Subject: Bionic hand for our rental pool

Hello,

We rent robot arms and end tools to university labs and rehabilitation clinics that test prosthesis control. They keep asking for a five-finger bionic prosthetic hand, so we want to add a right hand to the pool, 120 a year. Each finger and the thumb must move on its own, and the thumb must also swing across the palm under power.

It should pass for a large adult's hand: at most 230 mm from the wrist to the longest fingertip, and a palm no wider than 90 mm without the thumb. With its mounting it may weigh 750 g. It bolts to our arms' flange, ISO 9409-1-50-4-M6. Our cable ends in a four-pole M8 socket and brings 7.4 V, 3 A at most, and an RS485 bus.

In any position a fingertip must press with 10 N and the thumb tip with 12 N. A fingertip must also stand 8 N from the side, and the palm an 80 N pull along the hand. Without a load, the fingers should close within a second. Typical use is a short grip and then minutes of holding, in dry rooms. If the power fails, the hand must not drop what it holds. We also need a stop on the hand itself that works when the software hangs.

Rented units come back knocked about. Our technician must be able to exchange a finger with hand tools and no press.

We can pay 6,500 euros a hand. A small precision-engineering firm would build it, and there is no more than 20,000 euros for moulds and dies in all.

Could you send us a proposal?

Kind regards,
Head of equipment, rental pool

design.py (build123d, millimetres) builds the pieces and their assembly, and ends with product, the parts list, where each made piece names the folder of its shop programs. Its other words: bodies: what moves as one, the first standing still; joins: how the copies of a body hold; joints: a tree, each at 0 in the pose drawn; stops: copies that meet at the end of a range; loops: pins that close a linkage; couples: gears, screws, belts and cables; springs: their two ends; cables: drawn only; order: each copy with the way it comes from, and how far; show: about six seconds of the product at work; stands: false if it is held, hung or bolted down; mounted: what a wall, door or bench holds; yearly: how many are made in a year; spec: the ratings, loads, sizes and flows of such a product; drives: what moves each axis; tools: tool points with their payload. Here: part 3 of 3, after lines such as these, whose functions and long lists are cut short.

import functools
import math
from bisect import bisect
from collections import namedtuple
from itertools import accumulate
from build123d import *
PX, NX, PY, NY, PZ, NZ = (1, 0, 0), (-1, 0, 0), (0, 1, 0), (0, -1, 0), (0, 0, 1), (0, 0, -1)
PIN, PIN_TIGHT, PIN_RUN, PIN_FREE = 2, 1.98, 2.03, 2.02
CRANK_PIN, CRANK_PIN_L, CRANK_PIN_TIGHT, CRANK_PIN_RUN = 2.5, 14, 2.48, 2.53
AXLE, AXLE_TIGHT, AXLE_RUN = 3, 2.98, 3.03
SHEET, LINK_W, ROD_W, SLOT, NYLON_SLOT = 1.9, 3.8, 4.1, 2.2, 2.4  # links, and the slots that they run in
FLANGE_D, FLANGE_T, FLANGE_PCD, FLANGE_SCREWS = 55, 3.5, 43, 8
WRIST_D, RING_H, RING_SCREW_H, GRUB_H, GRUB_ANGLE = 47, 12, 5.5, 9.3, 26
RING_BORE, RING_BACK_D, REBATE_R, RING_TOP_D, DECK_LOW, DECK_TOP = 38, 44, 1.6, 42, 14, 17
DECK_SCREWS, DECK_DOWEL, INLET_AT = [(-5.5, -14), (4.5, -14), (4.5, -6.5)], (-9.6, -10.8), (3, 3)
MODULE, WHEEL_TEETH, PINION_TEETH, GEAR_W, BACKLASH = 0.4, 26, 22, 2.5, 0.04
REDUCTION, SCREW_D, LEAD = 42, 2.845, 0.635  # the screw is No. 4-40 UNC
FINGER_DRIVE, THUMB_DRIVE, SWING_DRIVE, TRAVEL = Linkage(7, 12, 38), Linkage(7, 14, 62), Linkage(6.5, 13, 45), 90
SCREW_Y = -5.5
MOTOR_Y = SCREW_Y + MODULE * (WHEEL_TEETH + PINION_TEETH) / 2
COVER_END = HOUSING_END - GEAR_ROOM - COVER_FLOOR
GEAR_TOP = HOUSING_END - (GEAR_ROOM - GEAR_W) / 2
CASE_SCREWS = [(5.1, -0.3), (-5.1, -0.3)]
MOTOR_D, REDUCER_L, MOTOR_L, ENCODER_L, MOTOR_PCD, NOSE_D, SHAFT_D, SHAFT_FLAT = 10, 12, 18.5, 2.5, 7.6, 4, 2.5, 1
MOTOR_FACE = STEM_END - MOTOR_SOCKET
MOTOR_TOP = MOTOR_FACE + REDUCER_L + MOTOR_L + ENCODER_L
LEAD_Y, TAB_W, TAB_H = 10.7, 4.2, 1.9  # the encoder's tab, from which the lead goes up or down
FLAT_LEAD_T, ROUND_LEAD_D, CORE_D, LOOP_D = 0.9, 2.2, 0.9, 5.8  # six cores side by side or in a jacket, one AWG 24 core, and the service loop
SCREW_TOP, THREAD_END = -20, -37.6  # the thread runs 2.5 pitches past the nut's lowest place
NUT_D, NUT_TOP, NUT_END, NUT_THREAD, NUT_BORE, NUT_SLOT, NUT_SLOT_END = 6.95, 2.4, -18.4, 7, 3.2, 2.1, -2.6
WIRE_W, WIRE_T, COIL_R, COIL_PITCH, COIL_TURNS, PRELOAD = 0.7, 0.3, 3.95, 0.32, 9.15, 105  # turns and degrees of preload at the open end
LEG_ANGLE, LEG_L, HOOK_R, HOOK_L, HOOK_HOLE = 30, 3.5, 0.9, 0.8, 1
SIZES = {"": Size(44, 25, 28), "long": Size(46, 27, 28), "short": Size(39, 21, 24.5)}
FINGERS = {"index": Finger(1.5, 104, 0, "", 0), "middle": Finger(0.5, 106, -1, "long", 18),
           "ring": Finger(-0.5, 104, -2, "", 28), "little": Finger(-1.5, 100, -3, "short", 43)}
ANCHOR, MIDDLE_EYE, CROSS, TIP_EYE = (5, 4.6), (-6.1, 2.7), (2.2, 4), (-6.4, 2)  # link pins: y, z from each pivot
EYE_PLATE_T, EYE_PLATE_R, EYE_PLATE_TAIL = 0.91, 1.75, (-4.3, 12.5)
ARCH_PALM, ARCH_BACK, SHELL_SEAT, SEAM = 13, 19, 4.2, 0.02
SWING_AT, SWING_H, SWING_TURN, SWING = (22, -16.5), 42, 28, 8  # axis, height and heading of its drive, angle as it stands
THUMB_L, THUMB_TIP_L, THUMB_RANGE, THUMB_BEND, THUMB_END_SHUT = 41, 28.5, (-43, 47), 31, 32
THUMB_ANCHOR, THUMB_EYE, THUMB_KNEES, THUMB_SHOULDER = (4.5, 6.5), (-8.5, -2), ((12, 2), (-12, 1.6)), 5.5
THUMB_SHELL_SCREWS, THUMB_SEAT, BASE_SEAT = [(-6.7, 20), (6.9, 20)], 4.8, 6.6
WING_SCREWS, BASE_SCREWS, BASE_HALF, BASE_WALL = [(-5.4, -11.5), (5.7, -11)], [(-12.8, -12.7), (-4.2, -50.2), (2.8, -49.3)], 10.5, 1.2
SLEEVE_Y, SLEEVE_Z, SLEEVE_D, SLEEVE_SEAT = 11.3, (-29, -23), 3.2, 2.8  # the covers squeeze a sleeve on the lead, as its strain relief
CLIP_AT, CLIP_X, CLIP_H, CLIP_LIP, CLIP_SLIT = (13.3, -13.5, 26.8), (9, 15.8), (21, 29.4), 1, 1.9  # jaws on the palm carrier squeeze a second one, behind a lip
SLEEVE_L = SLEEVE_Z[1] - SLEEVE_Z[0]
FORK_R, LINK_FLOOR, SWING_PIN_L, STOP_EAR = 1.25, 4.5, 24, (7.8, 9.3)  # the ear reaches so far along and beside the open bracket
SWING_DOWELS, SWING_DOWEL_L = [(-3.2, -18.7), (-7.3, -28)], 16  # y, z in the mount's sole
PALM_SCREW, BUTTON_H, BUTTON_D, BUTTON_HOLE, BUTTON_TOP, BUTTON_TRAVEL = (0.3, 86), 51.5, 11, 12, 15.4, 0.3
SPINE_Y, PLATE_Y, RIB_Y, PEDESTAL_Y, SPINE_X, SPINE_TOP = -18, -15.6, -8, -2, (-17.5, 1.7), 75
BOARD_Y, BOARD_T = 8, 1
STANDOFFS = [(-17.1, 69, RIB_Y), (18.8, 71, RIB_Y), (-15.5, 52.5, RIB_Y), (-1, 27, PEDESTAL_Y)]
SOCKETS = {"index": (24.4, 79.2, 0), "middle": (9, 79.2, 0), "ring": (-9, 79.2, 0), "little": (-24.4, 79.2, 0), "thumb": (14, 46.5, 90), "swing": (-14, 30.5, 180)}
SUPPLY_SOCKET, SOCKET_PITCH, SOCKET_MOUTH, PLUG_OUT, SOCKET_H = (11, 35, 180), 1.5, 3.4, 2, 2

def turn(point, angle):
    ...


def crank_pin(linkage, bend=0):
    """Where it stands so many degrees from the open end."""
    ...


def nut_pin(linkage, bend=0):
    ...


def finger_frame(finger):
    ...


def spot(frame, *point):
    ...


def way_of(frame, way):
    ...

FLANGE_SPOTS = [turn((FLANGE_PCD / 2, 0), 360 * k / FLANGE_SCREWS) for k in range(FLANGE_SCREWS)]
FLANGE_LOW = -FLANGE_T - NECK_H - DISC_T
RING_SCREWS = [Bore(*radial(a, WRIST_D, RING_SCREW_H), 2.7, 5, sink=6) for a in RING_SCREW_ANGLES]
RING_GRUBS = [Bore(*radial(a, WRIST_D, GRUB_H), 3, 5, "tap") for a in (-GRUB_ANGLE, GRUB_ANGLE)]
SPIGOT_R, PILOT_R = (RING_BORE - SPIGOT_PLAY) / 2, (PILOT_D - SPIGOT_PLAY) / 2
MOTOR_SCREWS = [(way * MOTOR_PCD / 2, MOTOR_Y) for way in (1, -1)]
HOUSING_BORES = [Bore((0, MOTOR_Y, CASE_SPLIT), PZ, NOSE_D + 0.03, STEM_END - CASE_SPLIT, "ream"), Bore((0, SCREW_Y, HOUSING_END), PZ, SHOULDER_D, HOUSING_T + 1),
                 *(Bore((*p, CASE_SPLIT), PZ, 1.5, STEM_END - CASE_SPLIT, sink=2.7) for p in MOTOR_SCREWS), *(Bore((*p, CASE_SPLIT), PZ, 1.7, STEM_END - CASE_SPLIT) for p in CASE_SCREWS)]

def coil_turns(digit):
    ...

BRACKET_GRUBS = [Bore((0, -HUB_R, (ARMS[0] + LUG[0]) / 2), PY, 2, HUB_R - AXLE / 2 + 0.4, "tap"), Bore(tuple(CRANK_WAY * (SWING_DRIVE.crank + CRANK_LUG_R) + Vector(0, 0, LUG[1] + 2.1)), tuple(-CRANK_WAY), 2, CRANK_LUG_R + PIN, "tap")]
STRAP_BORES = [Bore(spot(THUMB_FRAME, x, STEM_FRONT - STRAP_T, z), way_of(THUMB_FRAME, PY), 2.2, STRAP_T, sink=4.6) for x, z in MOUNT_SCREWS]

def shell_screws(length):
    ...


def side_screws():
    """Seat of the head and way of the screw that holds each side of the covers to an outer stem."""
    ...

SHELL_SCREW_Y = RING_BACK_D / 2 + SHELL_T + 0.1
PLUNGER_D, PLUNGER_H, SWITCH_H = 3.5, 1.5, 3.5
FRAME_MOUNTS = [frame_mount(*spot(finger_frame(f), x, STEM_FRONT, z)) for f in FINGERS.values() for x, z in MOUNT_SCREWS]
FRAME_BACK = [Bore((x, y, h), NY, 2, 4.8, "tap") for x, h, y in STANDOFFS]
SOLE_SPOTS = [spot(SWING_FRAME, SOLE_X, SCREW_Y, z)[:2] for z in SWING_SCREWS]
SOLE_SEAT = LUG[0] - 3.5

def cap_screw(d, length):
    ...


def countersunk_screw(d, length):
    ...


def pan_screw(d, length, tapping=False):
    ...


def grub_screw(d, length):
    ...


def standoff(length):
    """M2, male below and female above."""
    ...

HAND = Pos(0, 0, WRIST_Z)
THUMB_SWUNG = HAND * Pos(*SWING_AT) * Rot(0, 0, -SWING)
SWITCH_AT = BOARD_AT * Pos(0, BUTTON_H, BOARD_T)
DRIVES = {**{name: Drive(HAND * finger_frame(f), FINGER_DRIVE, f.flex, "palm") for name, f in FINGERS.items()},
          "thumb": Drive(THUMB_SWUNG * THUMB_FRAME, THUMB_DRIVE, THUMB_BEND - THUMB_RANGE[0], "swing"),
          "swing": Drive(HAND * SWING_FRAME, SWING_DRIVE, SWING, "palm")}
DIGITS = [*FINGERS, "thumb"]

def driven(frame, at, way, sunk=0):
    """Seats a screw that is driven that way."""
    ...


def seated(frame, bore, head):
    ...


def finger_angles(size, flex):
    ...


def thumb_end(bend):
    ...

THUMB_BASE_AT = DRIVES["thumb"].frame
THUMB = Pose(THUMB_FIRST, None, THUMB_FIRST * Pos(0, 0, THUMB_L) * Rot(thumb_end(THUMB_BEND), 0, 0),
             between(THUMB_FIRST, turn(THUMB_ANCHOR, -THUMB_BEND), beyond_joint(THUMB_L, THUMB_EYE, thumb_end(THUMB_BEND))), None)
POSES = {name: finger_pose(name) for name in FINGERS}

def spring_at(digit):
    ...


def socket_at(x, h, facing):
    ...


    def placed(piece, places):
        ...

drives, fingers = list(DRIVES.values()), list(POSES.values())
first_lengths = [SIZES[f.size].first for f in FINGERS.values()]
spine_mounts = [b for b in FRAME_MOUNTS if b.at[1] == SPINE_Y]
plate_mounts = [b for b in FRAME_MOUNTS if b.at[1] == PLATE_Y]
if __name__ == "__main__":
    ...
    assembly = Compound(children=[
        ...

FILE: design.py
        *placed(cap_screw(2.5, 8), [HAND * Pos(*p, FLANGE_LOW + FLANGE_T) for p in FLANGE_SPOTS]),  # Flange screw
        *placed(countersunk_screw(2.5, 8), [seated(HAND, b, 5.6) for b in RING_SCREWS]),  # Ring screw
        *placed(grub_screw(3, 4), [driven(HAND, b.at, b.way, WRIST_D / 2 - SPIGOT_R - 4) for b in RING_GRUBS]),  # Ring grub screw
        *placed(cap_screw(3, 8), [driven(HAND, (*p, DECK_LOW), PZ) for p in DECK_SCREWS]),  # Deck screw
        *placed(cap_screw(2, 8), [driven(HAND, (*p, SOLE_SEAT), PZ) for p in SOLE_SPOTS]),  # Swing mount screw
        *placed(countersunk_screw(2, 6), [seated(HAND, b, 4.48) for b in plate_mounts]),  # Stem screw
        *placed(countersunk_screw(2, 8), [*(seated(HAND, b, 4.48) for b in spine_mounts), *(seated(THUMB_SWUNG, b, 4.48) for b in STRAP_BORES)]),  # Long stem screw
        *placed(cap_screw(1.6, 12), [driven(d.frame, (*p, COVER_END), PZ) for d in drives for p in CASE_SCREWS]),  # Case screw
        *placed(countersunk_screw(1.4, 3), [seated(d.frame, b, 2.6) for d in drives for b in HOUSING_BORES if b.sink]),  # Motor screw
        *placed(pan_screw(1.6, 8, True), [*(driven(f.first, (-SHELL_SEAT, *p), PX) for f, length in zip(fingers, first_lengths) for p in shell_screws(length)),
                                          *(driven(THUMB.first, (-THUMB_SEAT, *p), PX) for p in THUMB_SHELL_SCREWS)]),  # Finger screw
        *placed(pan_screw(1.6, 12, True), [driven(THUMB_BASE_AT, (BASE_SEAT, *p), NX) for p in BASE_SCREWS]),  # Thumb cover screw
        *placed(countersunk_screw(2, 5), [driven(THUMB_BASE_AT, (BASE_HALF, *p), NX, 0.06) for p in WING_SCREWS]),  # Thumb wing screw
        *placed(standoff(BOARD_Y - RIB_Y), [driven(HAND, (x, y, h), NY) for x, h, y in STANDOFFS[:3]]),  # Standoff
        driven(HAND, FRAME_BACK[3].at, NY) * standoff(BOARD_Y - PEDESTAL_Y),  # Short standoff-1
        *placed(pan_screw(2, 4), [driven(HAND, (x, BOARD_Y + BOARD_T, h), NY) for x, h, y in STANDOFFS]),  # Board screw
        driven(HAND, (PALM_SCREW[0], PLATE_Y - 2, PALM_SCREW[1]), PY) * cap_screw(1.6, 6),  # Palm screw-1
        *placed(pan_screw(1.6, 6), [driven(HAND, at, way) for at, way in side_screws()]),  # Side screw
        driven(HAND, (0, SHELL_SCREW_Y, RING_SCREW_H), NY, 0.06) * countersunk_screw(2, 4),  # Shell screw-1
    ])


# ---------------------------------------------------------------- the product
def made(name, material, finish, **more):
    return {name: {"folder": name.lower().replace(" ", "_"), "material": material, "finish": finish, **more}}


def bought(what, *names, **more):
    return {name: {"bought": what, **more} for name in names}


def thread(male, d, pitch, a, b):
    return {"male": male, "d": d, "pitch": pitch, "from": list(a), "to": list(b)}


def copies(name, first, count=1):
    return [f"{name}-{k}" for k in range(first, first + count)]


def pair(name, k):
    return copies(name, 2 * k - 1, 2)


def sized(name, finger):
    """The copy of a finger's piece that comes in three lengths."""
    size = FINGERS[finger].size
    return f"{size.capitalize()} {name.lower()}-1" if size else f"{name}-{1 + (finger == 'ring')}"


def tipped(name, k):
    return f"{name}-{k}" if k < 4 else f"Short {name.lower()}-1"


def put(names, frame=Location(), way=PZ, travel=20, **more):
    return {"put": [names] if isinstance(names, str) else names, "from": way_of(frame, way), "travel": travel, **more}


def hinge(name, on, frame, at=(0, 0, 0), axis=PX, **more):
    return {"name": name, "type": "hinge", "on": on, "moves": name, "at": spot(frame, *at), "axis": way_of(frame, axis), **more}


def loop(a, b, frame, at):
    return {"between": [a, b], "at": spot(frame, 0, *at), "axis": way_of(frame, PX)}


ALUMINIUM, STAINLESS, BRONZE, NYLON, RUBBER = "aluminium 6061-T6", "stainless steel 304", "phosphor bronze", "PA12", "rubber NBR"
STRONG_ALUMINIUM, HARD_STEEL, SCREW_STEEL = "aluminium 7075-T6", "bearing steel 100Cr6", "alloy steel 42CrMo4"
HARD_STAINLESS, SPRING_WIRE = "stainless spring steel 301", "spring steel"  # the wire is music wire EN 10270-1 DH, rolled flat, 2200 MPa at least
BLACK, PAD_GREY, PALM_GREY = "#17171b plastic", "#2b2d2e rubber", "#1a2127 rubber"
GEARMOTOR = "brushless motor 10 mm, 7.4 V, 60000 rpm, 1.9 A rated for short-time duty, 2.6 A peak, with planetary reducer 42:1 and magnetic encoder"
GEARMOTOR_PARTS = ("Reducer", "Reducer output", "Motor stator", "Motor rotor", "Encoder")
pieces = {}
for piece in ("Base plate", "Wrist adapter", "Wrist ring", "Knuckle", "Thumb knuckle"):
    pieces |= made(piece, ALUMINIUM, "aluminium")
for piece in ("Thumb bracket", "Swing mount", "Palm frame"):
    pieces |= made(piece, STRONG_ALUMINIUM, "aluminium")
for piece in ("Drive housing", "Gear cover"):
    pieces |= made(piece, ALUMINIUM, "black anodised")
for piece in ("Connecting rod", "Thumb rod", "Swing link", "Knuckle link", "Long knuckle link", "Short knuckle link", "Tip link", "Long tip link", "Short tip link", "Thumb link", "Eye plate"):
    pieces |= made(piece, HARD_STAINLESS, "stainless steel")
for digit in DIGITS:
    pieces |= made(f"{digit.capitalize()} spring", SPRING_WIRE, "steel")
for piece in ("Crank plate", "Joint bush", "Swing bush", "Short swing bush"):
    pieces |= made(piece, BRONZE, "bronze")

for piece in ("Left shell", "Right shell", "Long left shell", "Long right shell", "Short left shell", "Short right shell", "Middle segment", "Long middle segment", "Short middle segment", "Fingertip",
              "Short fingertip", "Thumb front cover", "Thumb back cover", "Thumb front shell", "Thumb back shell", "Thumb tip", "Palm carrier", "Button"):
    pieces |= made(piece, NYLON, BLACK)
for piece in ("Finger pad", "Short finger pad", "Thumb pad"):
    pieces |= made(piece, RUBBER, PAD_GREY)
pieces |= {
    **made("Palm skin", RUBBER, PALM_GREY), **made("Back shell", NYLON, "silver paint", inside=BLACK), **made("Main board", "FR4", "black plastic"), **made("Pinion", "brass C360", "brass"),
    **made("Lead screw", SCREW_STEEL, "blackened steel", threads=[thread(True, SCREW_D, LEAD, (0, 0, SCREW_TOP), (0, 0, THREAD_END))]),
    **made("Nut", BRONZE, "bronze", threads=[thread(False, SCREW_D, LEAD, (0, 0, NUT_END), (0, 0, NUT_END + NUT_THREAD))]),
    **bought(GEARMOTOR, "Reducer", finish="stainless steel", material="steel", grams=3.4, threads=[thread(False, 1.4, 0.3, (x, 0, 0), (x, 0, 3)) for x, y in MOTOR_SCREWS]),
    **bought(GEARMOTOR, "Reducer output", finish="steel", material="steel", grams=2.6),
    **bought(GEARMOTOR, "Motor stator", finish="blackened steel", material="steel", grams=6),
    **bought(GEARMOTOR, "Motor rotor", finish="steel", material="steel", grams=2),
    **bought(GEARMOTOR, "Encoder", finish="black plastic", material="PBT-GF30", grams=0.4),
    **bought("angular-contact ball bearing 719/3, 3 x 8 x 3, 25 degrees", "Bearing inner ring", "Bearing outer ring", finish="steel", material=HARD_STEEL, grams=0.3),
    **bought("shim ring 6 x 8 x 0.2, from a set in steps of 0.01", "Bearing shim", finish="steel", material="steel", grams=0.03),
    **bought("silicone sleeve 2.2 x 3.2 x 6", "Lead sleeve", finish="white rubber", material="silicone", grams=0.03),
    **bought("tactile switch 6 x 6, 12 V 50 mA", "Switch", "Switch plunger", finish="black plastic", material="PA6", grams=0.1),
    **bought("M8 panel plug, 4 poles, 30 V 4 A", "Inlet", finish="nickel", material="brass", grams=4, threads=[thread(True, 8, 1, (0, 0, 0), (0, 0, DECK_TOP - DECK_LOW + 1))]),
    **bought("Molex Pico-Lock 1.5 mm socket, 6 poles, 3 A", "Motor socket", finish="black plastic", material="PA6", grams=0.25),
    **bought("Molex Pico-Lock 1.5 mm plug, 6 poles, 3 A", "Motor plug", finish="white plastic", material="PA6", grams=0.15),
    **bought("Molex Pico-Lock 1.5 mm socket, 4 poles, 3 A", "Supply socket", finish="black plastic", material="PA6", grams=0.2),
    **bought("Molex Pico-Lock 1.5 mm plug, 4 poles, 3 A", "Supply plug", finish="white plastic", material="PA6", grams=0.1),
    **bought("ISO4762 M2.5x8", "Flange screw", finish="stainless steel"), **bought("ISO4762 M3x8", "Deck screw"), **bought("ISO4762 M2x8", "Swing mount screw"), **bought("ISO4762 M1.6x12", "Case screw", finish="blackened steel"),  # class 12.9
    **bought("ISO4762 M1.6x6", "Palm screw", finish="blackened steel"), **bought("ISO7045 M1.6x6", "Side screw", finish="blackened steel"), **bought("ISO7045 M2x4", "Board screw"),
    **bought("ISO10642 M2.5x8", "Ring screw", finish="stainless steel"), **bought("ISO10642 M2x6", "Stem screw"), **bought("ISO10642 M2x8", "Long stem screw"),
    **bought("ISO10642 M2x5", "Thumb wing screw", finish="stainless steel"), **bought("ISO10642 M2x4", "Shell screw", finish="stainless steel"),
    **bought("ISO4026 M3x4", "Ring grub screw", finish="blackened steel"), **bought("ISO4026 M2x2", "Pin grub screw"),
    **bought("TAPPING 1.6x8", "Finger screw"), **bought("TAPPING 1.6x12", "Thumb cover screw", finish="blackened steel"),
    **bought("countersunk socket screw M1.4x3", "Motor screw", finish="stainless steel", material=STAINLESS, grams=0.05, threads=[thread(True, 1.4, 0.3, (0, 0, -0.6), (0, 0, -3))]),
}
PINS = {"Knuckle pin": (AXLE, 16), "Swing pin": (AXLE, SWING_PIN_L), "Crank pin": (CRANK_PIN, CRANK_PIN_L), "Cross pin": (PIN, 12), "Anchor pin": (PIN, 10), "Nut pin": (PIN, 10), "Swing crank pin": (PIN, 8),
        "Frame dowel": (PIN, 6), "Swing mount dowel": (PIN, SWING_DOWEL_L)}
KNURLED_PINS = {"Joint pin": (14, "in the middle"), "Thumb pin": (14, "at one end"), "End pin": (12, "at one end"), "Link pin": (6, "at one end")}
for piece, (d, length) in PINS.items():
    pieces |= bought(f"hardened and ground dowel pin ISO 8734 {d}x{length}", piece, finish="steel", material=HARD_STEEL, grams=round(0.0062 * d * d * length, 2))
for piece, (length, where) in KNURLED_PINS.items():
    pieces |= bought(f"hardened and ground pin {PIN}x{length}, knurled {where}", piece, finish="steel", material=HARD_STEEL, grams=round(0.025 * length, 2))
for piece, length in (("Standoff", BOARD_Y - RIB_Y), ("Short standoff", BOARD_Y - PEDESTAL_Y)):
    pieces |= bought(f"hexagon standoff M2x{length}, male and female", piece, finish="brass", material="brass", grams=0.05 * length,
                     threads=[thread(True, 2, 0.4, (0, 0, 0), (0, 0, -3)), thread(False, 2, 0.4, (0, 0, length), (0, 0, length - 5))])

bodies, joints, loops, couples, joins, units, drive_list, tools, stops, springs = {"palm": ["Base plate-1"]}, [], [], [], [], {}, [], [], [], []
STEMS = [*copies("Knuckle", 1, 4), "Thumb knuckle-1", "Swing mount-1"]
RODS = [*copies("Connecting rod", 1, 4), "Thumb rod-1", "Swing link-1"]
PLUGS = dict(zip(DRIVES, copies("Motor plug", 1, 6)))

# The motor's 2.2 mN m (3 at the current limit) through 42:1 (81 %), 26:22 (96 %) and the greased screw (41 %) give 350 N (475 N) at the nut, and 12.8 mm/s.
# A finger is rated where its load is greatest, at the open end: the crank's lever is 5.5 mm there, and 10 N at the long finger's pad take 1.6 N m, or 290 N at the nut.
# Shut, the lever is 3.8 mm and the same 10 N take only 110 N, so the controller lowers the current limit with the angle and holds each pad to 15 N.
FINGER_TORQUE, THUMB_TORQUE, SPEED = {"rated": 1.9, "peak": 2.6}, {"rated": 1.5, "peak": 2.05}, 115
for k, (name, d) in enumerate(DRIVES.items(), 1):
    inner, outer = pair("Bearing inner ring", k), pair("Bearing outer ring", k)
    bodies.setdefault(d.on, []).extend([STEMS[k - 1], *(f"{p}-{k}" for p in ("Drive housing", "Gear cover", "Bearing shim", "Reducer", "Motor stator", "Encoder")), *outer, *pair("Case screw", k), *pair("Motor screw", k)])
    bodies |= {f"{name} rotor": [f"Motor rotor-{k}"], f"{name} pinion": [f"Reducer output-{k}", f"Pinion-{k}"], f"{name} screw": [f"Lead screw-{k}", *inner],
               f"{name} nut": [f"Nut-{k}", f"Nut pin-{k}"], f"{name} rod": [RODS[k - 1], *([f"Crank pin-{k}"] if name in DIGITS else [])]}
    here = nut_pin(d.linkage, d.bend)[1]
    joints += [hinge(name, d.on, d.frame, range=[-d.bend, TRAVEL - d.bend]),
               {"name": f"{name} nut", "type": "slide", "on": d.on, "moves": f"{name} nut", "at": spot(d.frame, 0, SCREW_Y, here), "axis": way_of(d.frame, PZ),
                "range": [nut_pin(d.linkage, bend)[1] - here for bend in (TRAVEL, 0)]},
               hinge(f"{name} rod", f"{name} nut", d.frame, (0, SCREW_Y, here)),
               hinge(f"{name} screw", d.on, d.frame, (0, SCREW_Y, GEAR_TOP), PZ), hinge(f"{name} pinion", d.on, d.frame, (0, MOTOR_Y, GEAR_TOP), PZ),
               hinge(f"{name} rotor", d.on, d.frame, (0, MOTOR_Y, MOTOR_FACE + REDUCER_L + MOTOR_L / 2), PZ)]
    loops.append(loop(f"{name} rod", name, d.frame, crank_pin(d.linkage, d.bend)))
    ends = [[f"Crank pin-{k}", STEMS[k - 1]]] * 2 if name in DIGITS else [["Thumb bracket-1", STEMS[k - 1]], [f"Nut-{k}", f"Drive housing-{k}"]]
    stops += [{"joint": name, "at": bend - d.bend, "between": meeting} for bend, meeting in zip((0, TRAVEL), ends)]
    couples += [{"follows": f"{name} screw", "drive": f"{name} nut", "ratio": -360 / LEAD, "between": [f"Lead screw-{k}", f"Nut-{k}"]},
                {"follows": f"{name} pinion", "drive": f"{name} screw", "ratio": -WHEEL_TEETH / PINION_TEETH, "between": [f"Pinion-{k}", f"Lead screw-{k}"]},
                {"follows": f"{name} rotor", "drive": f"{name} pinion", "ratio": REDUCTION, "between": [f"Motor rotor-{k}", f"Reducer output-{k}"], "unit": True}]
    joins += [[f"Pinion-{k}", f"Reducer output-{k}", "glue"], [f"Nut pin-{k}", f"Nut-{k}", "press"], [outer[0], f"Drive housing-{k}", "glue"], [outer[1], f"Gear cover-{k}", "glue"],
              *([ring_copy, f"Lead screw-{k}", "press"] for ring_copy in inner),  # a push fit, shut in between the hub and the balls
              [f"Motor socket-{k}", "Main board-1", "solder"], [f"Motor plug-{k}", f"Motor socket-{k}", "press"]]  # the plug is pushed in and latches
    drive_list.append({"joint": name, "by": [f"Motor stator-{k}", f"Motor rotor-{k}"], **(FINGER_TORQUE if name in FINGERS else THUMB_TORQUE), "speed": SPEED, "brake": False})
    units[name] = [put(f"Drive housing-{k}"), put([inner[0], outer[0]], d.frame, NZ, 6), put([f"{p}-{k}" for p in GEARMOTOR_PARTS], d.frame, PZ, 10), put(pair("Motor screw", k), d.frame, NZ, 8),
                   put(f"Pinion-{k}", d.frame, NZ, 6), put(f"Lead screw-{k}", d.frame, NZ, 28),
                   {"group": f"{name} cover", "steps": [put(f"Gear cover-{k}"), put(f"Bearing shim-{k}", d.frame, PZ, 10), put([inner[1], outer[1]], d.frame, PZ, 10)]}, put(f"@{name} cover", d.frame, NZ, 10),
                   put(f"Nut-{k}", d.frame, PZ, 20), put(STEMS[k - 1], d.frame, PZ, 40), put(pair("Case screw", k), d.frame, NZ, 15),
                   put(RODS[k - 1], d.frame, PZ, 32), put(f"Nut pin-{k}", d.frame, NX, 12)]  # the rod squares the nut in its guide, and the ram stops on the stem's side

for k, name in enumerate(DIGITS, 1):
    frame, plates, spring = DRIVES[name].frame, pair("Crank plate", k), f"{name.capitalize()} spring-1"
    pose = POSES.get(name, THUMB)
    if name in FINGERS:
        finger = FINGERS[name]
        shells, screws, bushes = [sized("Left shell", name), sized("Right shell", name)], copies("Finger screw", 3 * k - 2, 3), pair("Joint bush", k)
        segment, tip, pad_copy, link, end_link = sized("Middle segment", name), tipped("Fingertip", k), tipped("Finger pad", k), sized("Knuckle link", name), sized("Tip link", name)
        eyes, liners, now, shut = pair("Link pin", k), pair("Eye plate", k), finger_angles(finger.size, finger.flex), finger_angles(finger.size, TRAVEL)
        bodies |= {name: [*shells, *plates, *screws, *bushes], f"{name} middle": [segment, *liners, f"Joint pin-{k}", f"End pin-{k}", eyes[0]], f"{name} tip": [tip, pad_copy, eyes[1]],
                   f"{name} link": [link], f"{name} tip link": [end_link, f"Cross pin-{k}"]}
        joints += [hinge(f"{name} middle", name, pose.middle, range=[-now[0], shut[0] - now[0]]), hinge(f"{name} tip", f"{name} middle", pose.tip, range=[-now[1], shut[1] - now[1]]),
                   hinge(f"{name} link", "palm", pose.link), hinge(f"{name} tip link", name, pose.tip_link)]
        loops += [loop(f"{name} link", f"{name} middle", pose.middle, MIDDLE_EYE), loop(f"{name} tip link", f"{name} tip", pose.tip, TIP_EYE)]
        joins += [[f"Joint pin-{k}", segment, "press"], [f"End pin-{k}", segment, "press"], [eyes[0], segment, "press"], [eyes[1], tip, "press"], [f"Cross pin-{k}", end_link, "press"],
                  *([b, s, "press"] for b, s in zip(bushes, shells)), *([liner, segment, "glue"] for liner in liners)]
        lined = [put(segment), *({"put": [liner], "path": [way_of(pose.middle, (-way * (SLOT + EYE_PLATE_T) / 2, 0, 0)), way_of(pose.middle, (0, 0, -20))]} for liner, way in zip(liners, (-1, 1)))]
        digit = [put(tip), put(pad_copy, pose.tip, NY, 12), put(end_link, pose.tip_link, NZ, 12), put(eyes[1], frame, PX, 10),
                 {"group": f"{name} lined segment", "steps": lined}, put(f"@{name} lined segment", pose.tip_link, NZ, 40), put(f"End pin-{k}", frame, PX, 15),
                 put(f"Cross pin-{k}", frame, PX, 14), put(f"Joint pin-{k}", frame, PX, 15), put(link, pose.middle, NY, 12), put(eyes[0], frame, PX, 10)]
        halves = [step for j, way in ((1, 1), (0, -1)) for step in ({"group": f"{name} half {j + 1}", "steps": [put(shells[j]), put(bushes[j], frame, (-way, 0, 0), 12)]}, put(f"@{name} half {j + 1}", frame, (way, 0, 0), 12))]
        point = (0, -5, SIZES[finger.size].tip - 8)
    else:
        shells, screws, tip, pad_copy = ["Thumb back shell-1", "Thumb front shell-1"], copies("Finger screw", 13, 2), "Thumb tip-1", "Thumb pad-1"
        bodies |= {name: [*shells, *plates, *screws, "Thumb pin-1"], "thumb tip": [tip, pad_copy, "Link pin-9"], "thumb link": ["Thumb link-1"]}
        joints += [hinge("thumb tip", name, pose.tip, range=[thumb_end(a) - thumb_end(THUMB_BEND) for a in THUMB_RANGE]), hinge("thumb link", "swing", pose.link)]
        loops.append(loop("thumb link", "thumb tip", pose.tip, THUMB_EYE))
        joins += [["Link pin-9", tip, "press"], ["Thumb pin-1", shells[1], "press"]]
        digit = [put(tip), put(pad_copy, pose.tip, NY, 15), put("Thumb link-1", pose.link, NZ, 12), put("Link pin-9", frame, PX, 10), put("Thumb pin-1", frame, PX, 15)]
        halves = [put(shells[1], frame, PX, 12), put(shells[0], frame, NX, 12)]
        point = (0, -9, THUMB_TIP_L - 9)
    bodies[DRIVES[name].on] += [f"Knuckle pin-{k}", f"Anchor pin-{k}", spring]
    hook = (*turn((COIL_R, HOOK_R), 360 * coil_turns(name)), coil_turns(name) * COIL_PITCH + HOOK_R + HOOK_L)
    springs.append({"copy": spring, "from": [DRIVES[name].on, spot(spring_at(name), COIL_R, -LEG_L, 0)], "to": [name, spot(spring_at(name), *hook)]})
    joins += [[pad_copy, tip, "glue"], [f"Knuckle pin-{k}", STEMS[k - 1], "press"], [f"Anchor pin-{k}", STEMS[k - 1], "press"], [f"Crank pin-{k}", RODS[k - 1], "press"],
              *([p, s, "glue"] for p, s in zip(plates, shells))]
    tools.append({"on": pad_copy, "at": spot(pose.tip, *point), "payload_kg": 1 if name in FINGERS else 1.2})
    # The right plate winds the spring up, and the crank pin is pressed flush with the plates. The shells are bonded over the plates in place, so the pins line all four up.
    units[name] += [put(f"Knuckle pin-{k}", frame, PX, 18), {"group": f"{name} digit", "steps": digit}, put(f"@{name} digit", pose.link, PZ, 15), put(f"Anchor pin-{k}", frame, PX, 12),
                    put(spring, frame, PX, 8), put(plates[1], frame, PX, 5), put(plates[0], frame, NX, 5), put(f"Crank pin-{k}", frame, PX, 16), *halves, put(screws, frame, NX, 12)]

SPINE_SCREWS = sum(b.at[1] == SPINE_Y for b in FRAME_MOUNTS)
STRAP_SCREWS, THUMB_SCREWS = copies("Long stem screw", SPINE_SCREWS + 1, 2), [*copies("Thumb wing screw", 1, 2), *copies("Thumb cover screw", 1, 3)]
bodies["swing"] += ["Thumb bracket-1", "Swing pin-1", "Swing crank pin-1", *pair("Pin grub screw", 1), "Thumb front cover-1", "Thumb back cover-1", "Lead sleeve-1", *STRAP_SCREWS, *THUMB_SCREWS]
bodies["button"] = ["Button-1", "Switch plunger-1"]
joints.append({"name": "button", "type": "slide", "on": "palm", "moves": "button", "at": spot(SWITCH_AT, 0, 0, SWITCH_H), "axis": NY, "range": [0, BUTTON_TRAVEL], "holds_by": "hand"})  # the switch's own spring brings it back
joints.sort(key=lambda j: j["name"] != "swing")
joins += [["Swing bush-1", "Swing mount-1", "press"], ["Short swing bush-1", "Swing mount-1", "press"], ["Frame dowel-1", "Palm frame-1", "press"],
          *([pin, "Palm frame-1", "glue"] for pin in pair("Swing mount dowel", 1)), ["Lead sleeve-1", "Thumb front cover-1", "clamp"], ["Lead sleeve-2", "Palm carrier-1", "clamp"],
          ["Palm skin-1", "Palm carrier-1", "glue"], ["Button-1", "Switch plunger-1", "glue"], ["Switch-1", "Main board-1", "solder"], ["Supply socket-1", "Main board-1", "solder"],
          ["Supply plug-1", "Supply socket-1", "press"]]  # the plug is pushed in and latches
units["swing"] += [put("Swing bush-1", way=NZ, travel=10), put("Short swing bush-1", travel=6)]
units["thumb"] += [put("Thumb bracket-1", THUMB_BASE_AT, NY, 15), put(STRAP_SCREWS, THUMB_BASE_AT, NY, 12), put("Thumb front cover-1", THUMB_BASE_AT, PX, 15), put(THUMB_SCREWS[:2], THUMB_BASE_AT, PX, 8),
                   put("Lead sleeve-1", THUMB_BASE_AT, NX, 12), put("Thumb back cover-1", THUMB_BASE_AT, NX, 15), put(THUMB_SCREWS[2:], THUMB_BASE_AT, PX, 16)]

hand = [put("Palm frame-1"), put("Frame dowel-1", way=NZ, travel=8), {"group": "swing unit", "steps": units["swing"]}, put("@swing unit", way=PY, travel=40),
        put(pair("Swing mount dowel", 1), way=NZ), put(pair("Swing mount screw", 1), way=NZ)]
for name in FINGERS:
    hand += [{"group": f"{name} unit", "steps": units[name]}, {"put": [f"@{name} unit"], "path": [[0, 9, 0], [60 * v for v in way_of(DRIVES[name].frame, PZ)]]}]
hand += [put([*copies("Stem screw", 1, len(FRAME_MOUNTS) - SPINE_SCREWS), *copies("Long stem screw", 1, SPINE_SCREWS)], way=NY, travel=12),
         put([*copies("Standoff", 1, 3), "Short standoff-1"], way=PY, travel=25),
         {"group": "board", "steps": [put("Main board-1"), put([*copies("Motor socket", 1, 6), "Supply socket-1"], way=PY, travel=5), put(["Switch-1", "Switch plunger-1"], way=PY, travel=5), put("Button-1", way=PY, travel=5)]},
         put("@board", way=PY), put(copies("Board screw", 1, 4), way=PY, travel=8),
         *(put(plug, socket_at(*SOCKETS[name]), PY, 5) for name, plug in PLUGS.items() if name != "thumb"),
         {"group": "wrist", "steps": [put("Wrist ring-1"), put("Inlet-1", way=NZ)]}, put("@wrist", way=NZ), put(copies("Deck screw", 1, 3), way=NZ, travel=25),
         put("Supply plug-1", socket_at(*SUPPLY_SOCKET), PY, 5)]
# Palm cover, thumb and back shell go on last, and come off again with hand tools alone. Screws in metal get medium threadlocker.
# The thumb's lead is laid through the slit of the carrier's jaws before the thumb is pinned; its sleeve is then pushed in from behind.
hand += [{"group": "palm cover", "steps": [put("Palm carrier-1"), put("Palm skin-1", way=NY, travel=40)]},
         {"put": ["@palm cover"], "path": [[0, -15, 0], [0, 0, -12], [0, -35, 0]]}, put("Palm screw-1", way=NY, travel=10),
         {"group": "thumb unit", "steps": units["thumb"]}, put("@thumb unit", Rot(0, 0, -SWING - SWING_TURN), PX, 40), put("Swing pin-1", way=NZ, travel=SWING_PIN_L + 1), put("Swing crank pin-1", travel=9),
         *(put(f"Pin grub screw-{k}", THUMB_SWUNG, Vector(b.way) * -1, 6) for k, b in enumerate(BRACKET_GRUBS, 1)), put("Lead sleeve-2", way=PY, travel=8), put(PLUGS["thumb"], socket_at(*SOCKETS["thumb"]), PY, 5),
         put("Back shell-1", way=PY, travel=40), put("Shell screw-1", way=PY, travel=8), *(put(f"Side screw-{k}", way=Vector(way) * -1, travel=10) for k, (at, way) in enumerate(side_screws(), 1))]
# The user's cable is drawn up through the adapter and coupled to the inlet before the closed hand goes onto the spigot.
order = [put("Base plate-1"), put("Wrist adapter-1"), *({"put": [f"Flange screw-{k}"], "path": [[0, 0, 8.2], [p[0], p[1], 0]]} for k, p in enumerate(FLANGE_SPOTS, 1)),
         {"group": "hand", "steps": hand}, put("@hand"),
         *(put(f"Ring screw-{k}", way=Vector(b.way) * -1, travel=10) for k, b in enumerate(RING_SCREWS, 1)), *(put(f"Ring grub screw-{k}", way=Vector(b.way) * -1, travel=8) for k, b in enumerate(RING_GRUBS, 1))]


# Rails: 7.4 V, 3 A from the outside cells through the inlet, a 3 A fuse and a reverse-polarity transistor; 3.3 V, 0.3 A from it by a step-down converter;
# and the motors' 7.4 V through a second transistor. The button toggles a flip-flop that switches this one, so it cuts all six drives whatever the controller does.
# Each motor hangs on its own DRV8311 bridge (5 A peak) by one six-core lead: three phases (AWG 24, 0.86 across), and 3.3 V, ground and angle signal of its encoder (AWG 32, 0.45).
# A motor at its current limit takes 5 W when stalled; the controller keeps the sum of all six under the supply's 3 A, and drops the current once a grip is made.
# Four AWG 24 cores from the inlet bring the supply and the RS485 pair.
# The screws lock themselves (lead angle 4.8 degrees, friction angle 6.6), so there are no brakes, and no axis moves without power.
# The controller keeps each rotor's count of turns in a ferroelectric memory; it finds zero again only on command, slowly and at 0.5 A, against the open stops.
def along(body, frame, at, way):
    return [body, spot(frame, *at), way_of(frame, way)]


def lead_start(name):
    return along(DRIVES[name].on, DRIVES[name].frame, (0, LEAD_Y, MOTOR_TOP - ENCODER_L), NZ)


def plug_end(socket, pole=0):
    return along("palm", socket_at(*socket), (pole * SOCKET_PITCH, SOCKET_MOUTH + PLUG_OUT, SOCKET_H / 2), NY)


def in_palm(*points):
    return [along("palm", HAND, at, way) for at, way in points]


def finger_lead(name):
    """Up from the encoder, round a service loop and down to the plug; the loop's height makes all four equally long."""
    finger, tab = FINGERS[name], MOTOR_TOP - ENCODER_L + TAB_H
    x, y, h = spot(finger_frame(finger), 0, LEAD_Y, tab)
    aside = SOCKETS[name][0] - x
    back, crown = math.sqrt(LOOP_D ** 2 - aside ** 2), h + 0.5 + (FINGERS["middle"].height - finger.height) / 2
    return [*in_palm(((x, y, h), PZ), ((x, y, crown), PZ), ((x + aside / 2, y + back / 2, crown + LOOP_D / 2), (aside, back, 0)), ((x + aside, y + back, crown), NZ)), plug_end(SOCKETS[name])]


cables = [*({"d": FLAT_LEAD_T, "finish": "black plastic", "through": finger_lead(name)} for name in FINGERS),
          {"d": ROUND_LEAD_D, "finish": "white plastic", "through": [
              lead_start("thumb"), *(along("swing", THUMB_BASE_AT, (0, SLEEVE_Y, z), NZ) for z in (SLEEVE_Z[1] + 2, -36, -48)),
              along("swing", THUMB_SWUNG, (18, -3.5, 20), (-1, -1.1, -0.45)), along("swing", THUMB_SWUNG, (10, -12, 23), (-1, -0.45, 0.9)),
              *in_palm(((13.6, -18, 26.9), (-0.25, 1, 0)), *((Vector(CLIP_AT) + Vector(0, y), PY) for y in (-CLIP_LIP, SLEEVE_L)),
                       ((17, 0, 28), (1.3, 1, 0.4)), ((26, 2.5, 32.5), (0.8, 0.1, 1)), ((27, 7, 43), (-0.7, 0.9, 1))), plug_end(SOCKETS["thumb"])]},
          {"d": FLAT_LEAD_T, "finish": "red plastic", "through": [
              lead_start("swing"), *in_palm(((8, 3.5, 37), (-0.8, 0.25, -0.5)), ((-8, 6.9, 32), (-1, 0, -0.2)), ((-14, 3.6, 23.5), NZ), ((-14, 6.8, 20.3), PY), ((-14, 10, 23.5), PZ)), plug_end(SOCKETS["swing"])]},
          *({"d": CORE_D, "finish": "black plastic", "through": [*in_palm(((INLET_AT[0] + pole, INLET_AT[1], DECK_TOP + 1), PZ)), plug_end(SUPPLY_SOCKET, pole)]} for pole in (-1.5, -0.5, 0.5, 1.5))]


def grip(flex, thumb, swing, seconds):
    angles = dict(zip(DRIVES, (*flex, thumb, swing)))
    return {"move": {name: angles[name] - d.bend for name, d in DRIVES.items()}, "seconds": seconds}


product = {
    "name": "Five-finger bionic hand",
    "yearly": 120,
    "pieces": pieces, "bodies": bodies, "joins": joins, "joints": joints, "loops": loops, "couples": couples,
    "stops": [*stops, *({"joint": "button", "at": at, "between": ["Switch plunger-1", "Switch-1"]} for at in (0, BUTTON_TRAVEL))], "springs": springs,
    "drives": drive_list, "tools": tools, "cables": cables, "order": order,
    "show": [grip((0, 0, 0, 0), 5, 0, 1.2), grip((86, 86, 86, 86), 55, 0, 1.3), grip((0, 0, 0, 0), 55, 85, 1.2), grip((32, 20, 10, 5), 70, 85, 1.2), grip((0, 0, 0, 0), 60, 40, 0.9),
             grip([f.flex for f in FINGERS.values()], THUMB_BEND - THUMB_RANGE[0], SWING, 0.9)],
    "stands": False, "mounted": ["Base plate-1"],
    "spec": {"grams": 620, "volts": 7.4, "watts": 22, "mates": [["Base plate-1", "PCD 50"]],
             "loads": [{"on": "Palm frame-1", "newtons": 80, "way": PZ},
                       *({"on": t["on"], "at": t["at"], "newtons": 10 * t["payload_kg"], "way": way_of(pose.tip, PY)} for t, pose in zip(tools, (*POSES.values(), THUMB))),
                       {"on": tools[0]["on"], "at": tools[0]["at"], "newtons": 8, "way": NX}]},
}
